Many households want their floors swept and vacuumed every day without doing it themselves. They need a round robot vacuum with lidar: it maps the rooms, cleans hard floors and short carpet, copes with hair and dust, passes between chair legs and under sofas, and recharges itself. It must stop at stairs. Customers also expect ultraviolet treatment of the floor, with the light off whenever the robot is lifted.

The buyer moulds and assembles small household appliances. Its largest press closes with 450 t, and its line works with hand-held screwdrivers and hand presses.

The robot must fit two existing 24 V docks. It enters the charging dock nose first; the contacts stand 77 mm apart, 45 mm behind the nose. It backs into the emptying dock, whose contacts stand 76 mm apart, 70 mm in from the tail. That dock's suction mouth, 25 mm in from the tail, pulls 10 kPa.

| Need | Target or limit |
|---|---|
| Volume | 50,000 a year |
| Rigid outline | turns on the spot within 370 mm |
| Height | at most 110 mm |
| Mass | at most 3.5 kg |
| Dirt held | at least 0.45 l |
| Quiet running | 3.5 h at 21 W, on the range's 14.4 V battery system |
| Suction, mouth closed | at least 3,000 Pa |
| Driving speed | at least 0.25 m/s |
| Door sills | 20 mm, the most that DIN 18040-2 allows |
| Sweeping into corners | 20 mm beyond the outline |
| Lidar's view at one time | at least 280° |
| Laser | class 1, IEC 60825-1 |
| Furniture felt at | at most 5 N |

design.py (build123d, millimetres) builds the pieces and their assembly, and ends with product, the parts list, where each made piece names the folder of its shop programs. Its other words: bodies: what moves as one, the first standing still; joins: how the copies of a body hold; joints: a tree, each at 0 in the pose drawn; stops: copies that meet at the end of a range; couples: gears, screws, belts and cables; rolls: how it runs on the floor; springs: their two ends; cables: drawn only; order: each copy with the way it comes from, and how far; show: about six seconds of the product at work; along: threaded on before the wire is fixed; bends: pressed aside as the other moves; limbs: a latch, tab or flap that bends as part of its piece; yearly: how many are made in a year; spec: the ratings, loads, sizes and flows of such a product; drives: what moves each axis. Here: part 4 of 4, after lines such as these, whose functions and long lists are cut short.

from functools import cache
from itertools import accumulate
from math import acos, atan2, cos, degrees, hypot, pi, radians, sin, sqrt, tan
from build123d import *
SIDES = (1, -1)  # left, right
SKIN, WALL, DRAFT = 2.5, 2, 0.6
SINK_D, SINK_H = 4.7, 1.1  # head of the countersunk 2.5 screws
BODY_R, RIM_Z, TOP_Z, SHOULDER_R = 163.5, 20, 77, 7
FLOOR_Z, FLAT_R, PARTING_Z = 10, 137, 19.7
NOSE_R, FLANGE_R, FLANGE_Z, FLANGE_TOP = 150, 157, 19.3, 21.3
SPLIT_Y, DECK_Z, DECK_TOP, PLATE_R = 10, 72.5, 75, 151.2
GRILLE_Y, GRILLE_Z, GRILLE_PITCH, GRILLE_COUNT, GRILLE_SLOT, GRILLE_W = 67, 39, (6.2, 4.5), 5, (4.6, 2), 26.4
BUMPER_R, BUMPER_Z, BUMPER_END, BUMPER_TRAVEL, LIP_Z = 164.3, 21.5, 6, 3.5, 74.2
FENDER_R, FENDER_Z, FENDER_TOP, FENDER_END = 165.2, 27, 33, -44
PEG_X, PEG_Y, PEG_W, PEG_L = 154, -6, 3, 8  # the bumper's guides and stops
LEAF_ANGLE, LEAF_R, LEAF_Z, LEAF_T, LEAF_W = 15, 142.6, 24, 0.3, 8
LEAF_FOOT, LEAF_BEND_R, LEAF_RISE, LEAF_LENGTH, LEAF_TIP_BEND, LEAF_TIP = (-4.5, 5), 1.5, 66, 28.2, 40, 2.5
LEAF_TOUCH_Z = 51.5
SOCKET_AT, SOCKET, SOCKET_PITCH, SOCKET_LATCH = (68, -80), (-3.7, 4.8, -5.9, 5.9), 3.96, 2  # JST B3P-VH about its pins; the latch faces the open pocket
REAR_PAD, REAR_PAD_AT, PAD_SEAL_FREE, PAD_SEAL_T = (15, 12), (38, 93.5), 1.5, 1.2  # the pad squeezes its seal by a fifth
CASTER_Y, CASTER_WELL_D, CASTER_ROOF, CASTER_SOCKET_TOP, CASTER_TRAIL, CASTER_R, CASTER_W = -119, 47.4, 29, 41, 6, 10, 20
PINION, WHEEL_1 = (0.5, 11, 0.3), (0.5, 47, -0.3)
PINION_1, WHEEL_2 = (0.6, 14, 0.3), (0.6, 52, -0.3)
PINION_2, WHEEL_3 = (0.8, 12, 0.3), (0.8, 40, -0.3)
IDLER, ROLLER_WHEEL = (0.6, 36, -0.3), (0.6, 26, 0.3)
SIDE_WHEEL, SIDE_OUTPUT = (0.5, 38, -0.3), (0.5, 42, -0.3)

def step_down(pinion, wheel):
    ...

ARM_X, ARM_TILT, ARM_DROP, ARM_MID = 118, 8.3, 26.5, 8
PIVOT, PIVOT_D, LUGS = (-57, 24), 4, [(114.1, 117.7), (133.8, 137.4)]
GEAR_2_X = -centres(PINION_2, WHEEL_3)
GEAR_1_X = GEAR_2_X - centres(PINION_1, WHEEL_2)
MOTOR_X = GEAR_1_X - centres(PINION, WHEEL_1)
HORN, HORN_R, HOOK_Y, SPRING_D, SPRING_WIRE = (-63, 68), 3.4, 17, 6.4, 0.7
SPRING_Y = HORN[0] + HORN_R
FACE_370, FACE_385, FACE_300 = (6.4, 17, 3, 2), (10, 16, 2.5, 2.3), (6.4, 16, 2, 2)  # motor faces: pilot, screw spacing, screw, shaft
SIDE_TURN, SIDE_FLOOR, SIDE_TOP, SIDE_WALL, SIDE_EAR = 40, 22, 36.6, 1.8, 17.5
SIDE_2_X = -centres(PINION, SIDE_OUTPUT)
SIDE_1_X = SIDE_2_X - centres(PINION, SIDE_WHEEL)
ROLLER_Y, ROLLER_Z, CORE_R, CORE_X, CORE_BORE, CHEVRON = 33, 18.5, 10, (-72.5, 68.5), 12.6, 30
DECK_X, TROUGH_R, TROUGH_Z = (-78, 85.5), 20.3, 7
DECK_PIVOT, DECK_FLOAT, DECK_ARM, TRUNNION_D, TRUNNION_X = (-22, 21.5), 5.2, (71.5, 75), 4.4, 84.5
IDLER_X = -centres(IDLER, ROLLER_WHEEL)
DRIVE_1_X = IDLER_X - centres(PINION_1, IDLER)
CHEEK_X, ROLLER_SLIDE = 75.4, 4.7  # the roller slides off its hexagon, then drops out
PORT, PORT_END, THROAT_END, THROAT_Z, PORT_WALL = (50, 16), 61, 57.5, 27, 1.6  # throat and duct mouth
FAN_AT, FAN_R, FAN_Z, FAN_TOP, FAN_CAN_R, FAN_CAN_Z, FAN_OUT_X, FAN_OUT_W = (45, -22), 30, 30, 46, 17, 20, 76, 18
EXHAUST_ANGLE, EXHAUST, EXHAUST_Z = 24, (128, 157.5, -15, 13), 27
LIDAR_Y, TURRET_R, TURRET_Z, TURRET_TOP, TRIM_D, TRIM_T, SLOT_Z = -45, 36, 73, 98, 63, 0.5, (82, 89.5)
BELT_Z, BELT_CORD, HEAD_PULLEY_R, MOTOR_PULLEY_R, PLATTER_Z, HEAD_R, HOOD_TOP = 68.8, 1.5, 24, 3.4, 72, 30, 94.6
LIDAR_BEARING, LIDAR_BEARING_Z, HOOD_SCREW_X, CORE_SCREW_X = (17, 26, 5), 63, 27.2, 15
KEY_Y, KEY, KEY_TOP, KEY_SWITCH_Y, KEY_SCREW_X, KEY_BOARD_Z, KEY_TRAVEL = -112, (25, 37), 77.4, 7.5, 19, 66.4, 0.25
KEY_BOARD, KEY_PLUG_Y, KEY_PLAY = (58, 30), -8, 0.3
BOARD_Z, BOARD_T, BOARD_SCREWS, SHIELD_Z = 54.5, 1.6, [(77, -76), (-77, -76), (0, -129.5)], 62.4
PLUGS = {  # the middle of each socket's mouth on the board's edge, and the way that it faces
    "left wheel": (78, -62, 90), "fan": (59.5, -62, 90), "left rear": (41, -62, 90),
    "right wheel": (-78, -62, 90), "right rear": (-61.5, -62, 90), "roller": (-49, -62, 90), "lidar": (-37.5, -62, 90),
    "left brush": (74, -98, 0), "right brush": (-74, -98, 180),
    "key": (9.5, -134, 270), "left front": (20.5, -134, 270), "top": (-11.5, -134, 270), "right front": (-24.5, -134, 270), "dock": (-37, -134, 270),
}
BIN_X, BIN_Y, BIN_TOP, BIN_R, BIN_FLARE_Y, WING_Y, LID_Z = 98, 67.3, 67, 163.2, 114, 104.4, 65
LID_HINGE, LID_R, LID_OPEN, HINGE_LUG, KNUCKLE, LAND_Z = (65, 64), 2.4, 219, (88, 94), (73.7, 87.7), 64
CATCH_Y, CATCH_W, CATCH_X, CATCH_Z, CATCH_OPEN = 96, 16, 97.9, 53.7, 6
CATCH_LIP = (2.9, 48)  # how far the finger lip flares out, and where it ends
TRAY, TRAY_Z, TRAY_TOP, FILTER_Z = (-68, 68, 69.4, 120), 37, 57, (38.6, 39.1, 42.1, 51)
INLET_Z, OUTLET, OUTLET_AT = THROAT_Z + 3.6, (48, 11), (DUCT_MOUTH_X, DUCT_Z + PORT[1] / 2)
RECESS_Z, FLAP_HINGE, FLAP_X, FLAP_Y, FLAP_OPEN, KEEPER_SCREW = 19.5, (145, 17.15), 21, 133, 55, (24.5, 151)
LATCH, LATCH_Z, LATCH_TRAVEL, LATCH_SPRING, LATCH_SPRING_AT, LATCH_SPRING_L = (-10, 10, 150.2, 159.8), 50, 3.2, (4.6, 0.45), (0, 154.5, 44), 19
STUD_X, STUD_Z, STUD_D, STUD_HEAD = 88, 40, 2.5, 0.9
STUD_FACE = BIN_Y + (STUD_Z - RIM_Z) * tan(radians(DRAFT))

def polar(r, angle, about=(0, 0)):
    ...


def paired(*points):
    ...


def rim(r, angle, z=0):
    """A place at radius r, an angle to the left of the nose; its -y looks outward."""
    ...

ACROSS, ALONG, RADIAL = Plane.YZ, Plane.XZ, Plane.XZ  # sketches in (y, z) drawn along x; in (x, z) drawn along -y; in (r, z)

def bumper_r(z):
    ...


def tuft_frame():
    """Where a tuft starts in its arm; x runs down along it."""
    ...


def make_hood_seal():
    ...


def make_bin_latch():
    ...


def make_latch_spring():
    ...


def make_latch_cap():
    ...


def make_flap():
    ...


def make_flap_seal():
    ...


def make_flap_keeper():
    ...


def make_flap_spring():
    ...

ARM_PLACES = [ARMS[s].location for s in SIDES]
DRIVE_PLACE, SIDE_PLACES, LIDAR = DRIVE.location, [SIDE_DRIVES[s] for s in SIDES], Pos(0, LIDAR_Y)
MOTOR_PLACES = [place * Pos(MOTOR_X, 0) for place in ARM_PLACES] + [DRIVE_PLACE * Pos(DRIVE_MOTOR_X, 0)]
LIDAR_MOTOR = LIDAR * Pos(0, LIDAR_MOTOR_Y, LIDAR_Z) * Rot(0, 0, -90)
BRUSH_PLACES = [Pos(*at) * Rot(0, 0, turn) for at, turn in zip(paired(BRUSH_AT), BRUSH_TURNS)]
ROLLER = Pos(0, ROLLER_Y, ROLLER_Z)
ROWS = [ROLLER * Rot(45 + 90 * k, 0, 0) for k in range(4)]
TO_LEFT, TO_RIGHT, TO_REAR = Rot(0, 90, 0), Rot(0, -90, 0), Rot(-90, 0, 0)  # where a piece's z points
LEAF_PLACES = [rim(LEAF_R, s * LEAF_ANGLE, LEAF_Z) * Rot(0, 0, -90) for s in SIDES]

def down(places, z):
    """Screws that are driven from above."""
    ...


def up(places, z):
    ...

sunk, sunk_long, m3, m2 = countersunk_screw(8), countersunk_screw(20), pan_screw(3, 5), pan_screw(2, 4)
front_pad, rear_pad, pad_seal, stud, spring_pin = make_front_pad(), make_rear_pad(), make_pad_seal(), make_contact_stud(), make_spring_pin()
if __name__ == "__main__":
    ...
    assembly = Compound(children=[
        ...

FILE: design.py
        Pos(OUTLET_AT[0], TRAY[2] + 1.85, OUTLET_AT[1]) * ALONG.location * make_hood_seal(),  # Hood seal-1
        Location() * make_bin_latch(),  # Bin latch-1
        Pos(*LATCH_SPRING_AT) * make_latch_spring(),  # Latch spring-1
        Location() * make_latch_cap(),  # Latch cap-1

        Location() * make_flap(),  # Flap-1
        Pos(0, 0, RECESS_Z - 0.85) * make_flap_seal(),  # Flap seal-1
        Location() * make_flap_spring(),  # Flap spring-1
        Location() * make_flap_keeper(),  # Flap keeper-1
        *[place * sunk for place in up(paired(KEEPER_SCREW), RECESS_Z - WALL)],  # Keeper screw
        *[place * pad_seal for place in down(paired(REAR_PAD_AT), FLOOR_Z - PAD_SEAL_T)],  # Pad seal
        *[place * rear_pad for place in down(paired(REAR_PAD_AT), FLOOR_Z - PAD_SEAL_T)],  # Rear pad
        *[Pos(s * STUD_X, STUD_FACE, STUD_Z) * TO_REAR * stud for s in SIDES],  # Contact stud
    ])


def made(name, material, finish, **more):
    return {name: {"folder": name.lower().replace(" ", "_"), "material": material, "finish": finish, **more}}


def bought(names, what, finish=None, material=None, grams=None, **more):
    facts = {key: value for key, value in (("finish", finish), ("material", material), ("grams", grams)) if value}
    return {name: {"bought": what, **facts, **more} for name in names.split(", ")}


def sunk_screws(names, length):
    thread = {"male": True, "d": 2.5, "pitch": -1.1, "from": [0, 0, -SINK_H], "to": [0, 0, -length]}
    return bought(names, f"countersunk thread-forming screw for plastics 2.5 x {length}", "blackened steel", "steel", round(0.04 * length, 2), threads=[thread])


def motor(case, rotor, what, grams, face):
    what, (_, spacing, screw, _) = what + ", knurled shaft", face
    holes = [{"male": False, "d": screw, "pitch": {3: 0.5, 2.5: 0.45, 2: 0.4}[screw], "from": [0, s * spacing / 2, 0], "to": [0, s * spacing / 2, -4]} for s in SIDES]
    return {**bought(case, what, "zinc steel", "steel", round(0.7 * grams), threads=holes), **bought(rotor, what, "steel", "steel", round(0.3 * grams))}


def copies(name, *numbers):
    return [f"{name}-{n}" for n in numbers]


def each(name, count):
    return copies(name, *range(1, count + 1))


def ones(names, n=1):
    return [f"{name}-{n}" for name in names.split(", ")]


def put(what, way=None, travel=40, **more):
    return {"put": [what] if isinstance(what, str) else what, **({} if way is None else {"from": list(way), "travel": travel}), **more}


def group(name, *steps):
    return {"group": name, "steps": list(steps)}


def hinge(name, on, at, axis, **more):
    return {"name": name, "type": "hinge", "on": on, "moves": name, "at": list(at.position if isinstance(at, Location) else at), "axis": list(axis), **more}


def mesh(follows, drive, pinion, wheel, between):
    return {"follows": follows, "drive": drive, "ratio": -step_down(pinion, wheel), "between": between}


X, Y, Z, BELOW, LEFT_OF, AHEAD = (1, 0, 0), (0, 1, 0), (0, 0, 1), (0, 0, -1), (-1, 0, 0), (0, -1, 0)
HANDS = [(1, "left", 1), (2, "right", -1)]  # copy number, name, side
BLACK, GLOSS, GREY, YELLOW, WHITE, BLUE = "#232325 plastic", "#141415 plastic", "#3b3b3d plastic", "#f5b820 plastic", "#ecebe4 plastic", "#0a9cc4 clear plastic"
POM, RUBBER = "acetal (POM)", "black rubber"

pieces = {
    **made("Chassis", "ABS", GREY), **made("Upper shell", "PC-ABS", GLOSS), **made("Top plate", "PC-ABS", "#2e2e30 plastic"), **made("Hatch", "ABS", GREY),
    **made("Bumper", "PC-ABS", BLACK), **made("Window band", "PC", "#0c0c0e plastic"), **made("Fender", "rubber EPDM", RUBBER), **made("Bumper strip", "ABS", GREY),
    **made("Bumper leaf", "stainless spring steel 301", "stainless steel", flexible=True), **made("Key", "PC", "#d4d5d7 plastic"),
    **made("Main board", "FR4", "green"), **made("Key board", "FR4", "green"), **made("Board shield", "PP", "#e4ebe8 clear plastic"),
    **made("Battery pad", "foam", "black foam"), **made("Front pad", "brass C260", "nickel", set=True), **made("Rear pad", "brass C260", "nickel", set=True),
    **made("Left wheel housing", "ABS", BLACK), **made("Right wheel housing", "ABS", BLACK), **made("Left arm", "PA6-GF30", BLACK), **made("Right arm", "PA6-GF30", BLACK),
    **made("Arm cover", "PA6-GF30", BLACK), **made("Wheel spring", "stainless steel 304", "stainless steel"), **made("Axle", "cold-heading steel C10C", "zinc steel"),
    **made("Motor pinion", "PA6", WHITE), **made("Roller pinion", "PA6", WHITE), **made("First gear", POM, WHITE), **made("Second gear", "PA6", WHITE), **made("Axle gear", POM, WHITE),
    **made("Wheel hub", "ABS", BLACK), **made("Tyre", "TPE", "#2c2c2c rubber"),
    **made("Caster fork", POM, GLOSS), **made("Caster roller", "PA6", BLACK), **made("Caster stem", "cold-heading steel C10C", "zinc steel"),
    **made("Side case", "PA6", BLACK), **made("Side lid", "PA6", BLACK), **made("Side gear", POM, WHITE), **made("Brush shaft", POM, WHITE),
    **made("Felt seal", "felt", "grey felt"), **made("Side brush", "TPE", "#ffa825 plastic"), **made("Brush hub", "PA6", "#ffa825 plastic"),
    **made("Brush deck", "ABS", BLACK), **made("Pivot plate", "galvanised steel DX51D", "zinc steel"), **made("Roller case", "PA6-GF30", GREY), **made("Roller cover", "PA6", GREY),
    **made("Idler", "PA6", WHITE), **made("Roller gear", POM, WHITE), **made("Roller core", "ABS", "#ffe02a plastic"), **made("Roller blade", "silicone", "#26221f rubber"),
    **made("Roller socket", "ABS", YELLOW), **made("Roller end", "ABS", YELLOW), **made("Bearing cap", "ABS", YELLOW),
    **made("Guard", "ABS", YELLOW), **made("Scraper", "rubber EPDM", RUBBER), **made("Scraper bar", "ABS", BLACK), **made("Boot", "silicone", RUBBER), **made("Duct sleeve", "silicone", RUBBER),
    **made("Duct", "ABS", BLACK), **made("Duct lid", "ABS", BLACK), **made("Fan mount", "rubber EPDM", RUBBER),
    **made("Fan seal", "foam", "black foam"), **made("Outlet seal", "foam", "black foam"), **made("Muffler", "foam", "black foam"),
    **made("Turret cap", "PC-ABS", GLOSS), **made("Trim disc", "aluminium 5052-H32", "aluminium"), **made("Lidar base", "ABS", BLACK),
    **made("Lidar rotor", "PC-ABS", BLACK), **made("Lidar hood", "ABS", BLACK), **made("Lidar pulley", POM, WHITE),
    **made("Bin", "PC", BLUE), **made("Bin lid", "PC", BLUE), **made("Latch cap", "PC", BLUE), **made("Flap keeper", "PC", BLUE), **made("Bin latch", POM, "#3fc0dc plastic"),
    **made("Latch spring", "stainless steel 304", "stainless steel"), **made("Flap", "ABS", BLACK), **made("Flap seal", "foam", "black foam"),
    **made("Filter tray", "ABS", "#2b93ad plastic"), **made("Filter mesh", "fabric", "grey fabric"), **made("Filter sponge", "foam", "grey foam"),
    **made("Filter hood", "PC", "#2b93ad plastic"), **made("Filter seal", "foam", "black foam"), **made("Hood seal", "foam", "black foam"), **made("Lid seal", "foam", "black foam"),
    **made("Pad seal", "rubber EPDM", "#4a4a4c rubber"), **made("Contact stud", "brass C260", "nickel"),
    **bought("Shell screw, Housing screw, Pivot screw, Duct screw, Lidar screw", "TAPPING 2.9x9.5"), **bought("Side screw", "TAPPING 2.9x13"), **bought("Leaf screw", "TAPPING 2.9x6.5"),
    **bought("Board screw", "TAPPING 2.2x9.5"), **bought("Key screw, Hood screw, Cliff screw, Sensor screw", "TAPPING 2.2x6.5"),
    **bought("Motor screw", "ISO7045 M3x5"), **bought("Roller motor screw", "ISO7045 M2.5x5"), **bought("Small motor screw", "ISO7045 M2x4"), **bought("Core screw", "ISO7045 M2x6"),  # these four have a locking patch
    **bought("Switch screw", "pan-head thread-forming screw for plastics 1.7 x 10", "zinc steel", "steel", 0.2, threads=[{"male": True, "d": 1.7, "pitch": -0.6, "from": [0, 0, 0], "to": [0, 0, -10]}]),
    **bought("Race screw", "washer-head thread-forming screw for plastics 2.2 x 6.5", "zinc steel", "steel", 0.3, threads=[{"male": True, "d": 2.2, "pitch": -0.8, "from": [0, 0, 0], "to": [0, 0, -6.5]}]),
    **sunk_screws("Hatch screw, Strip screw, Arm screw, Cover screw, Guard screw, Turret screw, Keeper screw", 8), **sunk_screws("Drive screw", 20),
    **bought("Drive pin", "gear pin 2 x 14, knurled at one end", "steel", "steel", 0.35), **bought("Long side pin", "ISO2338 2x14"), **bought("Gear pin", "ISO2338 2x16"), **bought("Short side pin", "ISO2338 2x14"),
    **bought("Lid pin", "knurled hinge pin 2 x 16", "stainless steel", "stainless steel 304", 0.4), **bought("Caster pin", "plain pin 2.5 x 28", "zinc steel", "steel", 1.1),
    **bought("Pivot rod", "clevis pin ISO 2341 A 4 x 24", "zinc steel", "steel", 2.6), **bought("Roller pin", "ISO2338 3x12"), **bought("Caster clip", "DIN6799 3.2"),
    **bought("Axle bush", "sintered bronze flanged bush 5 x 8 x 4, flange 10 x 1", "bronze", "bronze", 1), **bought("Roller bush", "sintered bronze flanged bush 8 x 11 x 4, flange 13 x 1", "bronze", "bronze", 1.4),
    **bought("Roller bearing inner, Roller bearing outer", "BEARING 683"), **bought("Lidar bearing inner, Lidar bearing outer", "BEARING 6803"),
    **motor("Wheel motor", "Wheel rotor", "DC motor 370, 14.4 V 4 W, stall 1.6 A, with Hall encoder", 56, FACE_370),
    **motor("Roller motor", "Roller rotor", "DC motor 385, 14.4 V 12 W, stall 3 A", 72, FACE_385),
    **motor("Side motor", "Side rotor", "DC motor 320, 14.4 V 1.5 W, stall 0.6 A", 30, FACE_300),
    **motor("Lidar motor", "Lidar motor rotor", "DC motor 300, 5 V 0.4 W", 22, FACE_300),
    **bought("Blower", "brushless suction motor 14.4 V 45 W, 30000 rpm, with impeller, scroll and driver", BLACK, "PBT", 98),
    **bought("Impeller", "brushless suction motor 14.4 V 45 W, 30000 rpm, with impeller, scroll and driver", WHITE, "PBT", 22),
    **bought("Battery", "lithium-ion pack 4S2P 14.4 V 5200 mAh with protection board and thermistor", "#1670e0 plastic", "PVC", 390),
    **bought("Battery socket", "3-pole latching plug and header, 3.96 pitch, 10 A", BLACK, "PA6", 3),
    **bought("Tilt sensor", "three-axis acceleration sensor 3 x 3 x 1, 3.3 V, with switching output, set to 4 degrees", BLACK, "PA6", 0.02),
    **bought("Microswitch", "lever microswitch 12.8 x 6.5 x 5.8, changeover, trips after 0.8 mm, 30 V 1 A", BLACK, "PBT", 0.8),
    **bought("Switch lever", "lever microswitch 12.8 x 6.5 x 5.8, changeover, trips after 0.8 mm, 30 V 1 A", "stainless steel", "stainless spring steel 301", 0.1, flexible=True),
    **bought("Key switch", "tactile switch 6 x 6 x 3.1, 24 V 50 mA", BLACK, "PA6", 0.2), **bought("Key plunger", "tactile switch 6 x 6 x 3.1, 24 V 50 mA", WHITE, "PA6", 0.05),
    **bought("Cliff sensor", "infrared cliff sensor module 3.3 V", "#060607 plastic", "PC", 3), **bought("Wall sensor", "infrared distance sensor module 3.3 V", BLACK, "PC", 2),
    **bought("Dock receiver", "infrared receiver module 38 kHz 3.3 V", BLACK, "PC", 1), **bought("Speaker", "speaker 20 mm 8 ohm 1 W", BLACK, "ABS", 3),
    **bought("Bin sensor", "magnetic switch module 3.3 V, 1.5 mT", BLACK, "PC", 0.5), **bought("Bin magnet", "neodymium magnet 5 x 5, N42", "blackened steel", "NdFeB", 0.7),  # 2.2 mT at the switch
    **bought("UV strip", "UV-C LED strip 275 nm, 14.4 V 0.6 W", "#2c1a6e plastic", "aluminium", 2.5), **bought("UV pane", "quartz glass 43 x 11 x 1", "clear", "glass", 1),
    **bought("Spring pin", "spring contact pin 4 x 8 with flange and knurled barrel, 3 A, pressed in 1.5 of its 2 mm stroke", "brass", "brass", 0.4), **bought("Flap spring", "torsion spring 0.5 x 4.2, 6 coils, 8 N mm as fitted", "stainless steel", "stainless spring steel 301", 0.1, flexible=True),
    **bought("Tuft", "nylon bristle tuft", "#dcdcdc plastic", "nylon bristle", 0.2, flexible=True), **bought("Bristle row", "nylon bristle strip", "#1e1a18 plastic", "nylon bristle", 3, flexible=True),
    **bought("HEPA filter", "pleated HEPA filter 132 x 47 x 9", "white paper", "paper", 12), **bought("Lidar belt", "O-ring belt 51 x 1.5, stretched 10% as fitted", RUBBER, "rubber NBR", 0.4),
    **bought("Range core", "laser triangulation range core, class 1, 5 V 1 W", GREY, "PC", 34, threads=[{"male": False, "d": 2, "pitch": 0.4, "from": [s * CORE_SCREW_X, 0, PLATTER_Z + WALL], "to": [s * CORE_SCREW_X, 0, PLATTER_Z + WALL + 5]} for s in SIDES]),
    **bought("Fixed coil, Turning coil", "rotary power and data coupler 5 V 1 W", "copper", "copper", 2), **bought("Optical fork", "slotted optical switch 3.3 V", BLACK, "PC", 0.5),
}

bodies = {
    "frame": ["Chassis-1"],
    "bumper": [*ones("Bumper, Window band, Fender, Bumper strip"), *each("Strip screw", 6)],
    "key": ["Key-1", *each("Key plunger", 2)],
    "caster": ones("Caster fork, Caster stem, Caster clip, Caster pin"),
    "caster roller": ["Caster roller-1"],
    "deck": [*ones("Brush deck, Roller case, Roller cover, Cover screw, Roller bush, Roller motor, Roller bearing outer, Bearing cap, Guard, Scraper, Scraper bar"),
             *each("Drive screw", 2), *each("Guard screw", 4), *each("Roller motor screw", 2), *each("Drive pin", 2)],
    "roller": [*ones("Roller gear, Roller core, Roller socket, Roller end, Roller pin, Roller bearing inner"), *each("Roller blade", 2), *each("Bristle row", 2)],
    "idler": ["Idler-1"], "roller first gear": ["First gear-3"], "roller rotor": ones("Roller rotor, Roller pinion"),
    "fan": ["Impeller-1"],
    "lidar": [*ones("Lidar rotor, Lidar hood, Range core, Turning coil, Lidar bearing inner"), *each("Core screw", 2), *each("Hood screw", 2)],
    "lidar motor": ones("Lidar motor rotor, Lidar pulley"),
    "bin": [*ones("Bin, Bin magnet, Latch spring, Latch cap, Flap spring, Flap keeper"),
            *(copy for name in ("Lid pin", "Keeper screw", "Pad seal", "Rear pad", "Contact stud") for copy in each(name, 2))],
    "bin latch": ["Bin latch-1"], "bin lid": ones("Bin lid, Lid seal, Filter hood, Hood seal, Filter tray, Filter mesh, Filter sponge, HEPA filter, Filter seal"), "flap": ones("Flap, Flap seal"),
}
joints = [
    {"name": "bumper", "type": "slide", "on": "frame", "moves": "bumper", "at": [0, PEG_Y, FLANGE_Z + 1], "axis": Y, "range": [0, BUMPER_TRAVEL]},  # a blow from one side moves it 2 across and trips that side's switch alone
    {"name": "key", "type": "slide", "on": "frame", "moves": "key", "at": [0, KEY_Y, DECK_Z], "axis": Z, "range": [-KEY_TRAVEL, KEY_PLAY], "holds_by": ones("Key plunger, Key switch")},  # it rocks onto one switch at a time
    hinge("caster", "frame", (0, CASTER_Y, CASTER_ROOF + 6), Z),
    hinge("caster roller", "caster", (0, CASTER_Y - CASTER_TRAIL, CASTER_R), X),
    hinge("deck", "frame", (0, *DECK_PIVOT), X, range=[0, DECK_FLOAT]),
    hinge("roller", "deck", ROLLER, X),
    hinge("idler", "deck", DRIVE_PLACE * Pos(IDLER_X, 0, ARM_MID), X),
    hinge("roller first gear", "deck", DRIVE_PLACE * Pos(DRIVE_1_X, 0, ARM_MID), X),
    hinge("roller rotor", "deck", MOTOR_PLACES[2], X),
    hinge("fan", "frame", (*FAN_AT, FAN_Z), Z),
    hinge("lidar", "frame", (0, LIDAR_Y, LIDAR_BEARING_Z + 2.5), Z),
    hinge("lidar motor", "frame", LIDAR_MOTOR, Z),
    {"name": "bin", "type": "slide", "on": "frame", "moves": "bin", "at": [0, 95, RIM_Z], "axis": Y, "range": [0, 200], "comes_out": True, "after": {"bin latch": -LATCH_TRAVEL}},
    {"name": "bin latch", "type": "slide", "on": "bin", "moves": "bin latch", "at": [*LATCH_SPRING_AT[:2], LATCH_Z + 7], "axis": Z, "range": [-LATCH_TRAVEL, 0]},
    hinge("bin lid", "bin", (0, *LID_HINGE), X, range=[0, LID_OPEN], holds_by=ones("Bin lid, Bin"),
          after={"bin latch": -LATCH_TRAVEL, "bin": 200, "left lid catch": CATCH_OPEN, "right lid catch": CATCH_OPEN}),
    hinge("flap", "bin", (0, *FLAP_HINGE), X, range=[0, FLAP_OPEN]),
]
limbs = [{"name": f"{hand} lid catch", "of": "Bin lid-1", "at": [s * (CATCH_X + 0.75), CATCH_Y, LID_Z], "axis": [0, -s, 0], "range": [0, CATCH_OPEN], "after": {"bin latch": -LATCH_TRAVEL, "bin": 200},
          "box": [[s * (CATCH_X + 2) - 3, CATCH_Y - CATCH_W, CATCH_LIP[1] - 1], [s * (CATCH_X + 2) + 3, CATCH_Y + CATCH_W, LID_Z - 0.1]]} for _, hand, s in HANDS]
stops = [
    *({"joint": "bumper", "at": at, "between": ones("Bumper strip, Chassis")} for at in (0, BUMPER_TRAVEL)),
    {"joint": "key", "at": KEY_PLAY, "between": ones("Key, Upper shell")}, {"joint": "key", "at": -KEY_TRAVEL, "between": ones("Key plunger, Key switch")},
    {"joint": "deck", "at": 0, "between": ones("Brush deck, Chassis")}, {"joint": "deck", "at": DECK_FLOAT, "between": ones("Brush deck, Duct")},
    {"joint": "bin", "at": 0, "between": ones("Bin, Chassis")},
    {"joint": "bin latch", "at": 0, "between": ones("Bin latch, Latch cap")}, {"joint": "bin latch", "at": -LATCH_TRAVEL, "between": ones("Bin latch, Bin")},
    {"joint": "bin lid", "at": 0, "between": ones("Lid seal, Bin")}, {"joint": "bin lid", "at": LID_OPEN, "between": ones("Bin lid, Bin")},
    {"joint": "flap", "at": 0, "between": ones("Flap seal, Bin")}, {"joint": "flap", "at": FLAP_OPEN, "between": ones("Flap, Bin")},
]
couples = [
    mesh("idler", "roller", IDLER, ROLLER_WHEEL, ones("Idler, Roller gear")),
    mesh("roller first gear", "idler", PINION_1, IDLER, ["First gear-3", "Idler-1"]),
    mesh("roller rotor", "roller first gear", PINION, WHEEL_1, ["Roller pinion-1", "First gear-3"]),
    {"follows": "lidar motor", "drive": "lidar", "between": ones("Lidar pulley, Lidar rotor"), "belt": "Lidar belt-1"},
]
drives = [
    {"joint": "roller", "by": ones("Roller motor, Roller rotor"), "rated": 0.05, "peak": 0.15, "speed": 6600},  # the peak is that of the bridge's 2 A limit
    {"joint": "fan", "by": ones("Blower, Impeller"), "rated": 0.012, "peak": 0.02, "speed": 180000},
    {"joint": "lidar", "by": ones("Lidar motor, Lidar motor rotor"), "rated": 0.003, "peak": 0.012, "speed": 1872},
]
springs = [
    {"copy": "Latch spring-1", "from": ["bin", list(LATCH_SPRING_AT)], "to": ["bin latch", [*LATCH_SPRING_AT[:2], LATCH_SPRING_AT[2] + LATCH_SPRING_L]]},
    {"copy": "Flap spring-1", "from": ["bin", [FLAP_X + 3.5, FLAP_HINGE[0] + 2.3, RECESS_Z]], "to": ["flap", [FLAP_X - 3, FLAP_HINGE[0] - 7.8, RECESS_Z - 2.9]]},
]
# Lamps, speaker, coils and fork are held in their pockets by hot melt, which peels for repair
joins = [[*ones(pair), how] for how, pairs in {
    "snap": ["Top plate, Upper shell", "Guard, Brush deck", "Boot, Chassis", "Duct sleeve, Chassis", "Caster pin, Caster fork", "Filter tray, Filter hood"],
    "solder": ["Battery socket, Main board", "Tilt sensor, Main board"],
    "weld": ["Duct lid, Duct", "Latch cap, Bin", "Filter hood, Bin lid", "Roller socket, Roller core", "Roller end, Roller core"],
    "glue": ["Window band, Bumper", "Fender, Bumper", "Trim disc, Turret cap", "Flap seal, Flap", "Battery pad, Hatch", "Outlet seal, Blower", "Fan seal, Blower",
             "Lid seal, Bin lid", "Filter seal, HEPA filter", "Hood seal, Filter hood", "Speaker, Chassis", "Bin magnet, Bin",
             "Fixed coil, Lidar base", "Turning coil, Lidar rotor", "Optical fork, Lidar base"],
    "press": ["Caster stem, Caster fork", "Roller bush, Roller case", "Roller pinion, Roller rotor", "Bin sensor, Chassis",
              "Roller pin, Roller end", "Roller bearing inner, Roller pin", "Roller bearing outer, Bearing cap",
              "Fan mount, Chassis", "Blower, Fan mount", "Muffler, Duct", "Lidar pulley, Lidar motor rotor", "Lidar bearing inner, Lidar rotor"],
    "rests": ["Filter mesh, Filter tray", "Filter sponge, Filter mesh", "HEPA filter, Filter tray"],  # shut in between the tray and the hood
}.items() for pair in pairs]
joins += [["Battery pad-2", "Chassis-1", "glue"]]
joins += [[copy, host, how] for host, how, some in (
    ("Chassis-1", "press", [*each("Spring pin", 2), *copies("Microswitch", 3, 4)]), ("Chassis-1", "glue", [*each("UV pane", 2), *each("UV strip", 2)]),
    ("Chassis-1", "stake", each("Front pad", 2)), ("Bin-1", "stake", each("Rear pad", 2)),
    ("Bin-1", "press", [*each("Lid pin", 2), *each("Contact stud", 2)]), ("Bin-1", "glue", each("Pad seal", 2)),
    ("Key board-1", "solder", each("Key switch", 2)), ("Roller case-1", "press", each("Drive pin", 2)),
    ("Roller core-1", "snap", each("Roller blade", 2)), ("Roller core-1", "glue", each("Bristle row", 2)),
) for copy in some]
# The boot's cuff follows the deck's throat as it floats, against some 3 N at most
bends, modules = [["Boot-1", copy] for copy in [*ones("Brush deck, Scraper bar"), *each("Guard screw", 2)]], []

# What the left and the right side have alike
for n, hand, s in HANDS:
    arm, housing, a, b = f"{hand.title()} arm-1", f"{hand.title()} wheel housing-1", 2 * n - 1, 2 * n
    one, place, side = (lambda names: ones(names, n)), ARM_PLACES[n - 1], SIDE_PLACES[n - 1]
    outboard, inboard, tufts, arm_screws = (s, 0, 0), (-s, 0, 0), copies("Tuft", *range(3 * n - 2, 3 * n + 1)), copies("Arm screw", *range(4 * n - 3, 4 * n + 1))
    bodies.update({
        f"{hand} arm": [arm, *one("Arm cover, Wheel motor"), *arm_screws, *copies("Motor screw", a, b), *copies("Gear pin", a, b), *copies("Axle bush", a, b)],
        f"{hand} wheel": one("Axle, Axle gear, Wheel hub, Tyre"), f"{hand} second gear": one("Second gear"), f"{hand} first gear": one("First gear"), f"{hand} rotor": one("Wheel rotor, Motor pinion"),
        f"{hand} brush": [*one("Brush shaft, Brush hub, Side brush"), *tufts], f"{hand} brush gear 2": copies("Side gear", b), f"{hand} brush gear 1": copies("Side gear", a),
        f"{hand} brush rotor": [f"Side rotor-{n}", f"Motor pinion-{n + 2}"],
    })
    joints += [
        hinge(f"{hand} arm", "frame", (s * (ARM_X + ARM_MID), *PIVOT), X, range=[-ARM_DROP, 0], lifted=True),
        *(hinge(f"{hand} {name}", f"{hand} arm", place * Pos(x, 0, z), X) for name, x, z in (("wheel", 0, 0), ("second gear", GEAR_2_X, ARM_MID), ("first gear", GEAR_1_X, ARM_MID), ("rotor", MOTOR_X, 0))),
        *(hinge(f"{hand} {name}", "frame", side * Pos(x, 0, z), Z) for name, x, z in (("brush", 0, SIDE_FLOOR), ("brush gear 2", SIDE_2_X, 27), ("brush gear 1", SIDE_1_X, 31), ("brush rotor", SIDE_2_X, 40))),
    ]
    stops += [{"joint": f"{hand} arm", "at": at, "between": [arm, housing]} for at in (0, -ARM_DROP)]
    couples += [
        mesh(f"{hand} second gear", f"{hand} wheel", PINION_2, WHEEL_3, one("Second gear, Axle gear")),
        mesh(f"{hand} first gear", f"{hand} second gear", PINION_1, WHEEL_2, one("First gear, Second gear")),
        mesh(f"{hand} rotor", f"{hand} first gear", PINION, WHEEL_1, one("Motor pinion, First gear")),
        mesh(f"{hand} brush gear 2", f"{hand} brush", PINION, SIDE_OUTPUT, [f"Side gear-{b}", f"Brush shaft-{n}"]),
        mesh(f"{hand} brush gear 1", f"{hand} brush gear 2", PINION, SIDE_WHEEL, copies("Side gear", a, b)),
        mesh(f"{hand} brush rotor", f"{hand} brush gear 1", PINION, SIDE_WHEEL, [f"Motor pinion-{n + 2}", f"Side gear-{a}"]),
    ]
    drives += [
        {"joint": f"{hand} wheel", "by": one("Wheel motor, Wheel rotor"), "rated": 0.15, "peak": 0.5, "speed": 490},
        {"joint": f"{hand} brush", "by": one("Side motor, Side rotor"), "rated": 0.035, "peak": 0.15, "speed": 900},
    ]
    spring_x = s * (ARM_X + ARM_MID)
    springs += [
        {"copy": f"Wheel spring-{n}", "from": [f"{hand} arm", [spring_x, SPRING_Y, HORN[1]]], "to": ["frame", [spring_x, HOOK_Y, HORN[1]]]},
        {"copy": f"Bumper leaf-{n}", "from": ["frame", list((LEAF_PLACES[n - 1] * Pos(LEAF_FOOT[0], 0, 0)).position)], "to": ["bumper", list(rim(bumper_r(LEAF_TOUCH_Z) - SKIN, s * LEAF_ANGLE, LEAF_TOUCH_Z).position)]},
    ]
    bends += [[f"Switch lever-{n}", "Bumper-1"], [f"Switch lever-{n + 2}", f"Wheel motor-{n}"]]
    joins += [[*pair, "press"] for pair in (
        one("Axle gear, Axle"), one("Wheel hub, Axle"), one("Motor pinion, Wheel rotor"),
        one("Long side pin, Side case"), one("Short side pin, Side case"), (f"Motor pinion-{n + 2}", f"Side rotor-{n}"),
        (f"Axle bush-{a}", arm), (f"Axle bush-{b}", f"Arm cover-{n}"), (f"Gear pin-{a}", arm), (f"Gear pin-{b}", arm))]
    joins += [[*one("Brush hub, Brush shaft"), "snap"], [*one("Brush hub, Side brush"), "overmould"], [*one("Tyre, Wheel hub"), "overmould"], [*one("Felt seal, Side case"), "glue"], *([tuft, f"Side brush-{n}", "overmould"] for tuft in tufts)]
    modules += [
        group(f"{hand} axle", put(one("Axle")), put(one("Axle gear"), outboard)),
        group(f"{hand} cover", put(one("Arm cover")), put(f"Axle bush-{b}", inboard)),
        group(f"{hand} tyre", put(one("Wheel hub")), put(one("Tyre"), outboard)),  # moulded on, like the side brush round its hub and tufts
        group(f"{hand} wheel arm", put(arm), put(f"Axle bush-{a}", outboard), put(one("Wheel motor, Wheel rotor"), inboard), put(copies("Motor screw", a, b), outboard),
              put(copies("Gear pin", a, b), outboard), put(one("Motor pinion"), outboard), put(f"@{hand} axle", outboard), put(one("First gear"), outboard), put(one("Second gear"), outboard),
              put(f"@{hand} cover", outboard), put(arm_screws, outboard), put(f"@{hand} tyre", inboard, 60)),
        group(f"{hand} side motor", put(one("Side lid")), put(one("Side motor, Side rotor"), Z), put(copies("Small motor screw", a, b), BELOW), put(f"Motor pinion-{n + 2}", BELOW)),
        group(f"{hand} side drive", put(one("Side case")), put(one("Long side pin, Short side pin"), Z), put(one("Brush shaft"), Z), put(f"Side gear-{b}", Z), put(f"Side gear-{a}", Z),
              put(f"@{hand} side motor", Z), put(one("Felt seal"), BELOW)),
        group(f"{hand} side brush", put(one("Brush hub")), put(one("Side brush"), BELOW), *(put(tuft, (BRUSH_PLACES[n - 1] * Rot(0, 0, 120 * k) * tuft_frame()).x_axis.direction) for k, tuft in enumerate(tufts))),
    ]

order = [
    *modules,
    group("roller drive", put("Roller case-1"), put("Roller bush-1", LEFT_OF), put(ones("Roller motor, Roller rotor"), X), put(each("Roller motor screw", 2), LEFT_OF), put(each("Drive pin", 2), LEFT_OF),
          *(put(copy, LEFT_OF) for copy in ("Roller pinion-1", "First gear-3", *ones("Idler, Roller gear, Roller cover, Cover screw")))),
    group("brush deck", put("Brush deck-1"), put("@roller drive", LEFT_OF, 60), put(each("Drive screw", 2), LEFT_OF)),
    group("end cap", put("Bearing cap-1"), put(ones("Roller bearing inner, Roller bearing outer"), LEFT_OF)),
    group("main roller", put("Roller core-1"), *(put(copy, place.z_axis.direction) for copy, place in zip(ones("Roller blade, Bristle row") + ones("Roller blade, Bristle row", 2), ROWS)),
          put("Roller socket-1", LEFT_OF), put("Roller end-1", X), put("Roller pin-1", X), put("@end cap", X)),
    group("guard", put("Guard-1"), put("Scraper-1", Z), put("Scraper bar-1", Z), put(each("Guard screw", 4), BELOW)),
    group("caster wheel", put("Caster roller-1"), put("Caster pin-1", X)),
    group("swivel", put("Caster fork-1"), put("Caster stem-1", BELOW), put("@caster wheel", BELOW)),
    group("blower", put(ones("Blower, Impeller")), put("Fan mount-1", BELOW), put("Fan seal-1", Z), put("Outlet seal-1", X)),
    group("duct", put("Duct-1"), put("Muffler-1", Z, 50), put("Duct lid-1", Z)),
    group("head", put("Lidar rotor-1"), put("Turning coil-1", BELOW), put("Range core-1", Z), put(each("Core screw", 2), BELOW), put("Lidar hood-1", Z), put(each("Hood screw", 2), BELOW)),
    group("scanner", put("Lidar base-1"), put(ones("Lidar bearing inner, Lidar bearing outer"), Z), put(ones("Fixed coil, Optical fork"), Z), put(ones("Lidar motor, Lidar motor rotor"), BELOW),
          put([*copies("Small motor screw", 5, 6), *each("Race screw", 2)], Z), put("Lidar pulley-1", Z), put("@head", Z), put("Lidar belt-1", in_place="wound")),  # the belt is stretched over the head
    group("board", put("Main board-1"), put("Tilt sensor-1", Z), put("Battery socket-1", BELOW)),
    group("keys", put("Key board-1"), *(put(ones("Key switch, Key plunger", n), Z) for n in (1, 2))),
    group("top", put("Upper shell-1"), put([*each("Dock receiver", 3), *ones("Wall sensor, Key")], BELOW), put("@keys", BELOW), put([*each("Key screw", 2), *each("Sensor screw", 4)], BELOW),
          put("@scanner", BELOW, 90), put(each("Lidar screw", 4), BELOW), put("Turret cap-1", Z), put(each("Turret screw", 4), Z), put("Trim disc-1", Z)),
    group("front", put("Bumper-1"), put(ones("Window band, Fender"), AHEAD, 160)),
    group("door", put("Hatch-1"), put("Battery pad-1", Z)),
    group("valve", put("Flap-1"), put("Flap seal-1", Z), put("Flap spring-1", X)),
    group("hood", put("Filter hood-1"), put("Hood seal-1", AHEAD)),
    group("hepa", put("HEPA filter-1"), put("Filter seal-1", Z)),
    group("filters", put("Filter tray-1"), *(put(copy, Z) for copy in [*ones("Filter mesh, Filter sponge"), "@hepa"])),
    group("lid", put("Bin lid-1"), put("Lid seal-1", BELOW), put("@hood", BELOW), put("@filters", BELOW)),
    group("dust bin", put("Bin-1"), put([*each("Pad seal", 2), "Bin magnet-1"], BELOW), put(each("Rear pad", 2), BELOW), put(each("Contact stud", 2), AHEAD), put("@valve", BELOW), put("Flap keeper-1", BELOW),
          put(each("Keeper screw", 2), BELOW), *(put(copy, Z) for copy in [*ones("Latch spring, Bin latch, Latch cap"), "@lid"]),
          put("Lid pin-1", X), put("Lid pin-2", LEFT_OF)),
    put("Chassis-1"),
    put([*each("Front pad", 2), "Battery pad-2", "@swivel"], BELOW, 60),
    put("Caster clip-1", LEFT_OF, 12),
    put([*each("UV pane", 2), *each("Cliff sensor", 3), *each("Bumper leaf", 2), *ones("Speaker, Bin sensor")], Z, 70),
    put([*each("UV strip", 2), *each("Leaf screw", 2)], Z, 70),
    *(put(ones("Microswitch, Switch lever", n), Z, 70) for n in range(1, 5)),
    put([*each("Cliff screw", 3), *each("Switch screw", 2)], Z, 70),
    put(each("Spring pin", 2), Y, 10),
    put(["@left wheel arm", "@right wheel arm"], Z, 80),
    put("Pivot rod-1", X), put("Pivot rod-2", LEFT_OF),
    put(ones("Left wheel housing, Right wheel housing"), Z, 70),
    put([*each("Housing screw", 6), *each("Wheel spring", 2)], Z, 70),
    put("@brush deck", path=[[0, 0, 19.8], [0, -3, 0], [0, 0, 60]]),
    put(["@left side drive", "@right side drive"], Z, 80),
    put(each("Pivot plate", 2), path=[[0, 0, 2], [0, -8.5, 0], [0, 0, 60]]),
    put(each("Side screw", 4), Z, 70),
    put([*each("Pivot screw", 2), "@blower"], Z, 70),
    put(["@duct", "@board"], Z, 60),
    put([*each("Duct screw", 2), "Board shield-1"], Z),
    put(each("Board screw", 5), Z),
    put(ones("Boot, Duct sleeve"), Y, 110),
    put("@dust bin", Y, 110),
    put("@top", Z, 70),
    put(each("Shell screw", 6), BELOW, 70),
    put("Top plate-1", Z),
    put("@front", Z, 90),
    put(ones("Bumper strip, Battery"), BELOW, 60),
    put([*each("Strip screw", 6), "@door"], BELOW),
    put([*each("Hatch screw", 4), "@left side brush", "@right side brush"], BELOW),
    put("@main roller", path=[[ROLLER_SLIDE, 0, 0], [0, 0, -50]]),
    put("@guard", BELOW),  # its front hooks go in first, tilted; only the rear latches spring
]


def plug(name, aside=0):
    """From inside a socket of the main board to just before its mouth."""
    x, y, facing = PLUGS[name]
    return [(*polar(out, facing, (x + aside, y)), BOARD_Z + BOARD_T + 2.3) for out in (-2, 1)]


def lead(d, colours, points, side=1, on="frame", to=None):
    """Cores side by side, one for each colour, that leave both ends straight and run smoothly through the points between."""
    points, colours = [Vector(side * x, y, z) for x, y, z in points], colours.split()
    legs = [(b - a).normalized() for a, b in zip(points, points[1:])]
    ways = [legs[0], legs[0], *((a + b).normalized() for a, b in zip(legs[1:-2], legs[2:-1])), legs[-1], legs[-1]]
    across = accumulate(ways[1:], lambda last, way: (last - way * last.dot(way)).normalized(), initial=Vector(Z).cross(ways[0]).normalized())
    stations = list(zip([on] * (len(points) - 2) + [to or on] * 2, points, ways, across))
    aside = lambda k: 1.05 * d * (k - (len(colours) - 1) / 2)
    return [{"d": d, "finish": f"{colour} plastic", "through": [[body, list(p + n * aside(k)), list(way)] for body, p, way, n in stations]} for k, colour in enumerate(colours)]


def service_loop(side, k=0):
    """A lead of the top lies in a loop under the board's front, so that it is plugged in while the top is held 100 mm above its seat."""
    return [(side * x, y, z - 1.5 * k) for x, y, z in ((12, -143, 55), (14, -141, 48), (20, -124, 44), (31, -110, 45), (43, -117, 47), (44, -137, 51), (41, -143, 62))]


ALONG_RIM = [(75, -123, 68), (100, -84, 68), (132, -72, 68), (138, -45, 68.5), (138, 20, 68.5), (134, 55, 68.5), (127, 86, 66), (116, 96, 51), (112.8, 103, 57), (112.8, 103, 59)]

# Rails. VBAT: the pack's 14.4 V through F1 (10 A). The charger U10 holds 1.5 A and 16.8 V by itself, watches the pack's thermistor, and wakes a flat pack;
# it and the logic run from the dock's 24 V on the pads (plug "dock") or the spring pins, whatever the pack holds.
# VSYS: VBAT through Q2, which the start key turns on and the controller U1 holds on; it lets go on a long press or a low pack.
# VM: VBAT through Q1, 5 A with everything running, 7.5 A with everything stalled; the stop key opens it directly, U1 on a dropped wheel, overcurrent or its watchdog.
# 5 V, 1 A: U8, on only while the robot works. 3.3 V, 1 A: U9.
# Wheel motors: bridges U5 and U6 on VM, limited to 0.6 A; encoders and drop switches to U1; plugs "left wheel" and "right wheel".
# Roller motor: bridge U7 on VM, 2 A, plug "roller". Side brush motors: a switch, a shunt that U1 reads and a resettable fuse each, plugs "left brush" and "right brush", of opposite polarity.
# Blower: its own driver on VM, 3.1 A on doubled pins, with speed command and signal, plug "fan".
# Lidar, plug "lidar": motor by a switch on 5 V; range core on 5 V through the coupler, its data to the processor U2; optical fork to U1.
# UV strips: a switch on VM, which either drop switch or the tilt sensor opens directly; speaker: U4 on 5 V; spring pins and bin sensor: plugs "left rear" and "right rear".
# Cliff sensors and bump switches, 3.3 V, to U1: plugs "left front" and "right front". Dock receivers and wall sensor: plug "top". Start and stop keys: plug "key".
# The plugs "lidar", "key" and "top" serve the top alone, and their leads have service loops.
# Black is the way back; the signal cores of a sensor, an encoder or the blower share the sleeve of its supply.
harness = [
    *(lead(1.3, "red black", [*plug("left wheel", 2.5), (80, -56, 59), (79, -38, 64), (80, -31, 50), (82, -34, 43), (82.9, -41.6, 41.1), (82.9, -43.6, 41.4)], s, to=f"{hand} arm") for _, hand, s in HANDS),  # wheel motor and encoder
    *(lead(0.9, "green black", [*plug("left wheel", -3), (76, -56, 56), (80, -53, 33), (97, -62, 27), (102, -55.4, 25), (102, -53.4, 25)], s) for s in SIDES),  # drop switch, on its break contact
    *(lead(0.9, "red black", [*plug("left brush"), (77.5, -97.5, 59), (85, -92, 66.5), (87, -99.5, 71), (85, -105.3, 64.4), (85, -105.3, 63.4)], s) for s in SIDES),  # side brush motor
    *(lead(1.2, "red" if s > 0 else "black", [(44, 93.5, 12.9), (44.8, 93.5, 13.7), (47, 93, 16), (56, 90, 24), (72, 87, 35), (83, 82, 39), (87, 77, 40), (88, 73.5, 40), (88, 72.5, 40)], s, on="bin") for s in SIDES),  # the bin's pad to its stud
    lead(1.8, "black blue red", [(60, -61, 33), (61, -61, 33), (68, -61, 26), (68, -70.5, 16.5), *((*SOCKET_AT, z) for z in (26, 36, 38))]),  # battery and thermistor, long enough to plug in with the pack out
    lead(1.3, "red black", [*plug("roller"), (-48, -55, 58), (-41, -42, 51), (-21, -12, 38), (-24, -1, 41), (-32, 2.2, 42.6), (-34, 2.2, 42.6)], to="deck"),  # roller motor
    lead(1.5, "red black", [*plug("fan"), (57, -52, 57), (20, -37, 55), (5, -31, 44), (13, -24, 30), (22, -22, 27.7), (24, -22, 27.7)]),  # blower

    lead(0.9, "red black", [*plug("lidar", -2.5), (-43, -51, 57.5), (-60, -45, 42), (-52, -44, 20), (-24, -42, 17), (-6, -33, 26), (0, -21, 41), (0, -15, 43.4), (0, -13, 43.4)]),  # lidar motor
    lead(0.9, "blue black", [*plug("lidar"), (-39, -53, 56), (-54, -48, 42), (-48, -48, 22), (-22, -47, 20), (-4, -46, 34), (0, -45, 52), (0, -45, 57), (0, -45, 58)]),  # range core, through the coupler
    lead(0.9, "white black", [*plug("lidar", 2.5), (-34, -52, 57.5), (-36, -42, 42), (-33, -36, 21), (-16, -37, 22), (-13, -44, 42), (-13, -51, 56), (-10, -61, 57.5), (-3.5, -64, 57.3), (-2.5, -64, 57.3)]),  # optical fork
    lead(1.1, "blue black", [*plug("key"), *service_loop(1), (42, -129, 68), (30, -120, 70.2), (27, -120, 70.2)]),  # key board
    lead(1.4, "red", [*plug("dock", 1), (-34.5, -140, 57.5), (-16, -152, 51), (1, -137, 39), (11.5, -134.5, 37), (33, -138.5, 34.5), (42, -130.5, 30.5), (29.5, -119.5, 15.4), (29.5, -119.5, 13.4)]),  # left charging pad
    lead(1.4, "black", [*plug("dock", -1), (-32, -143, 54), (-14, -128, 43), (-46, -120, 21), (-47.5, -119.5, 15.4), (-47.5, -119.5, 13.4)]),  # right charging pad
    lead(1.4, "red", [*plug("left rear", -4), (37, -57, 58), (72, -38.5, 56), (76.5, -31, 48), (88.5, -20, 25.5), (88.5, 33.5, 24.5), (88, 55, 39.5), (88, 57.6, 40), (88, 59.6, 40)]),  # left spring pin
    lead(1.4, "black", [*plug("right rear", -4), (-66, -56, 59), (-72, -3, 67), (-84, 32, 54), (-88, 52, 41), (-88, 57.6, 40), (-88, 59.6, 40)]),  # right spring pin
    lead(0.9, "white black", [*plug("left rear", 3), (46, -57.5, 58.5), (70.5, -31.5, 59.5), (89, -23.5, 29), (90.5, 38.5, 26), (112.5, 55.5, 20.5), (115.5, 56, 20.2), (117.5, 56, 20.2)]),  # speaker
    lead(0.9, "blue black", [*plug("left rear", -1), (39, -57, 57.5), (4.5, -30, 48.5), (18.5, -2, 37), (23, -4, 20), (23, -4, 17), (23, -4, 15)]),  # left UV strip
    lead(0.9, "blue black", [*plug("right rear", 3), (-57, -55, 57), (-42, -34, 36), (-59, -6, 23), (-60, -4, 17), (-60, -4, 15)]),  # right UV strip
    lead(0.9, "yellow black", [*plug("top", 3), *service_loop(-1), (-30, -134, 67), (0, -131, 68), (30, -131, 68), (54, -125, 68), *ALONG_RIM]),  # left dock receiver
    lead(0.9, "yellow black", [*plug("top", -1), *service_loop(-1, 2), (-54, -140, 61), *((-x, y, z) for x, y, z in ALONG_RIM)]),  # right dock receiver
    lead(0.9, "white black", [*plug("right rear"), (-62, -57, 59), (-68, -17, 68), (-71, 13, 62), (-107, 57, 57), (-111, 74, 55), (-109, 83, 40), (-108.4, 83, 25), (-108.4, 83, 23)]),  # bin sensor
    lead(0.9, "yellow black", [*plug("top", 1), *service_loop(-1, 1), (-25, -146, 67), (-8, -143.5, 66), (-4.5, -143, 66), (-3.5, -143, 66)]),  # front dock receiver
    lead(1, "orange black", [*plug("left front", 1.5), (27, -144, 59), (51, -143, 62), (87, -116, 66), (130, -66, 68), (139, -52, 62), (146, -38, 39), (146, -36.4, 31.3), (146, -36.4, 29.3)]),  # left cliff sensor
    lead(1, "orange black", [*plug("right front", -2.5), (-30, -145, 54), (-41, -144, 54), (-76, -128, 52), (-103, -110, 51), (-123, -83, 55), (-132, -70, 65), (-141, -55, 61), (-146, -37, 35), (-146, -36.4, 31.3), (-146, -36.4, 29.3)]),  # right cliff sensor
    lead(1, "orange black", [*plug("right front", 2.5), (-21, -146, 54), (-17, -152, 46), (-7, -150, 41), (0, -148.8, 31.3), (0, -148.8, 29.3)]),  # front cliff sensor
    lead(0.9, "white black", [*plug("top", -3), *service_loop(-1, 3), (-55, -138, 60), (-101, -104, 66), (-106.7, -99.4, 66), (-108, -97.8, 66)]),  # wall sensor
    lead(0.9, "green black", [*plug("left front", -1.5), (23, -142, 55), (39, -139, 44), (47, -133, 39), (56, -126, 34), (68, -124, 29), (74.4, -129, 27.7), (75.4, -130.7, 27.7)]),  # left bump switch
    lead(0.9, "green black", [*plug("right front"), (-24.5, -141.5, 55), (-27.5, -143.5, 42), (-51.5, -128, 28.5), (-65.5, -124.5, 27), (-72, -126.5, 27.5), (-74.4, -129, 27.7), (-75.4, -130.7, 27.7)]),  # right bump switch
    *(lead(0.6, "red" if s > 0 else "black", [(x, LIDAR_Y, z) for x, z in ((6.4, 67), (6.3, 68), (5.5, 73), (5.5, 74))], s, on="lidar") for s in SIDES),  # turning coil to range core; the coils couple across their air gap
]
cables = [core for run in harness for core in run]
product = {
    "name": "Robot vacuum with lidar",
    "yearly": 50000,
    "pieces": pieces, "bodies": bodies, "joins": joins, "joints": joints, "stops": stops, "couples": couples, "drives": drives,
    "limbs": limbs, "springs": springs, "bends": bends, "cables": cables, "order": order,
    "rolls": {"along": AHEAD, "wheels": [["left wheel", "Tyre-1"], ["right wheel", "Tyre-2"], ["caster roller", "Caster roller-1"]]},
    "show": [
        {"move": {"key": -KEY_TRAVEL}, "seconds": 0.3},
        {"move": {"key": 0, "lidar": 360, "fan": -1440}, "seconds": 0.8},
        {"move": {"roll": 450, "lidar": 2160, "fan": -7200, "roller": 2880, "left brush": -1080, "right brush": 1080}, "seconds": 3, "steady": True},
        {"move": {"bumper": BUMPER_TRAVEL, "lidar": 2340}, "seconds": 0.3},
        {"move": {"bumper": 0, "roll": 250, "lidar": 3240, "fan": -10080, "roller": 4320, "left brush": -1620, "right brush": 1620, "deck": DECK_FLOAT}, "seconds": 1.6},
    ],
    "spec": {"size": [2 * FENDER_R, 2 * FENDER_R, TURRET_TOP], "grams": 3000, "volts": 14.4, "watts": 21, "run_hours": 3.5,
             "flows": [{"of": "air", "in": [PORT[0] / 2, ROLLER_Y, TROUGH_Z], "out": [*map(round, polar(BODY_R - 4, EXHAUST_ANGLE)), GRILLE_Z]}]},
}
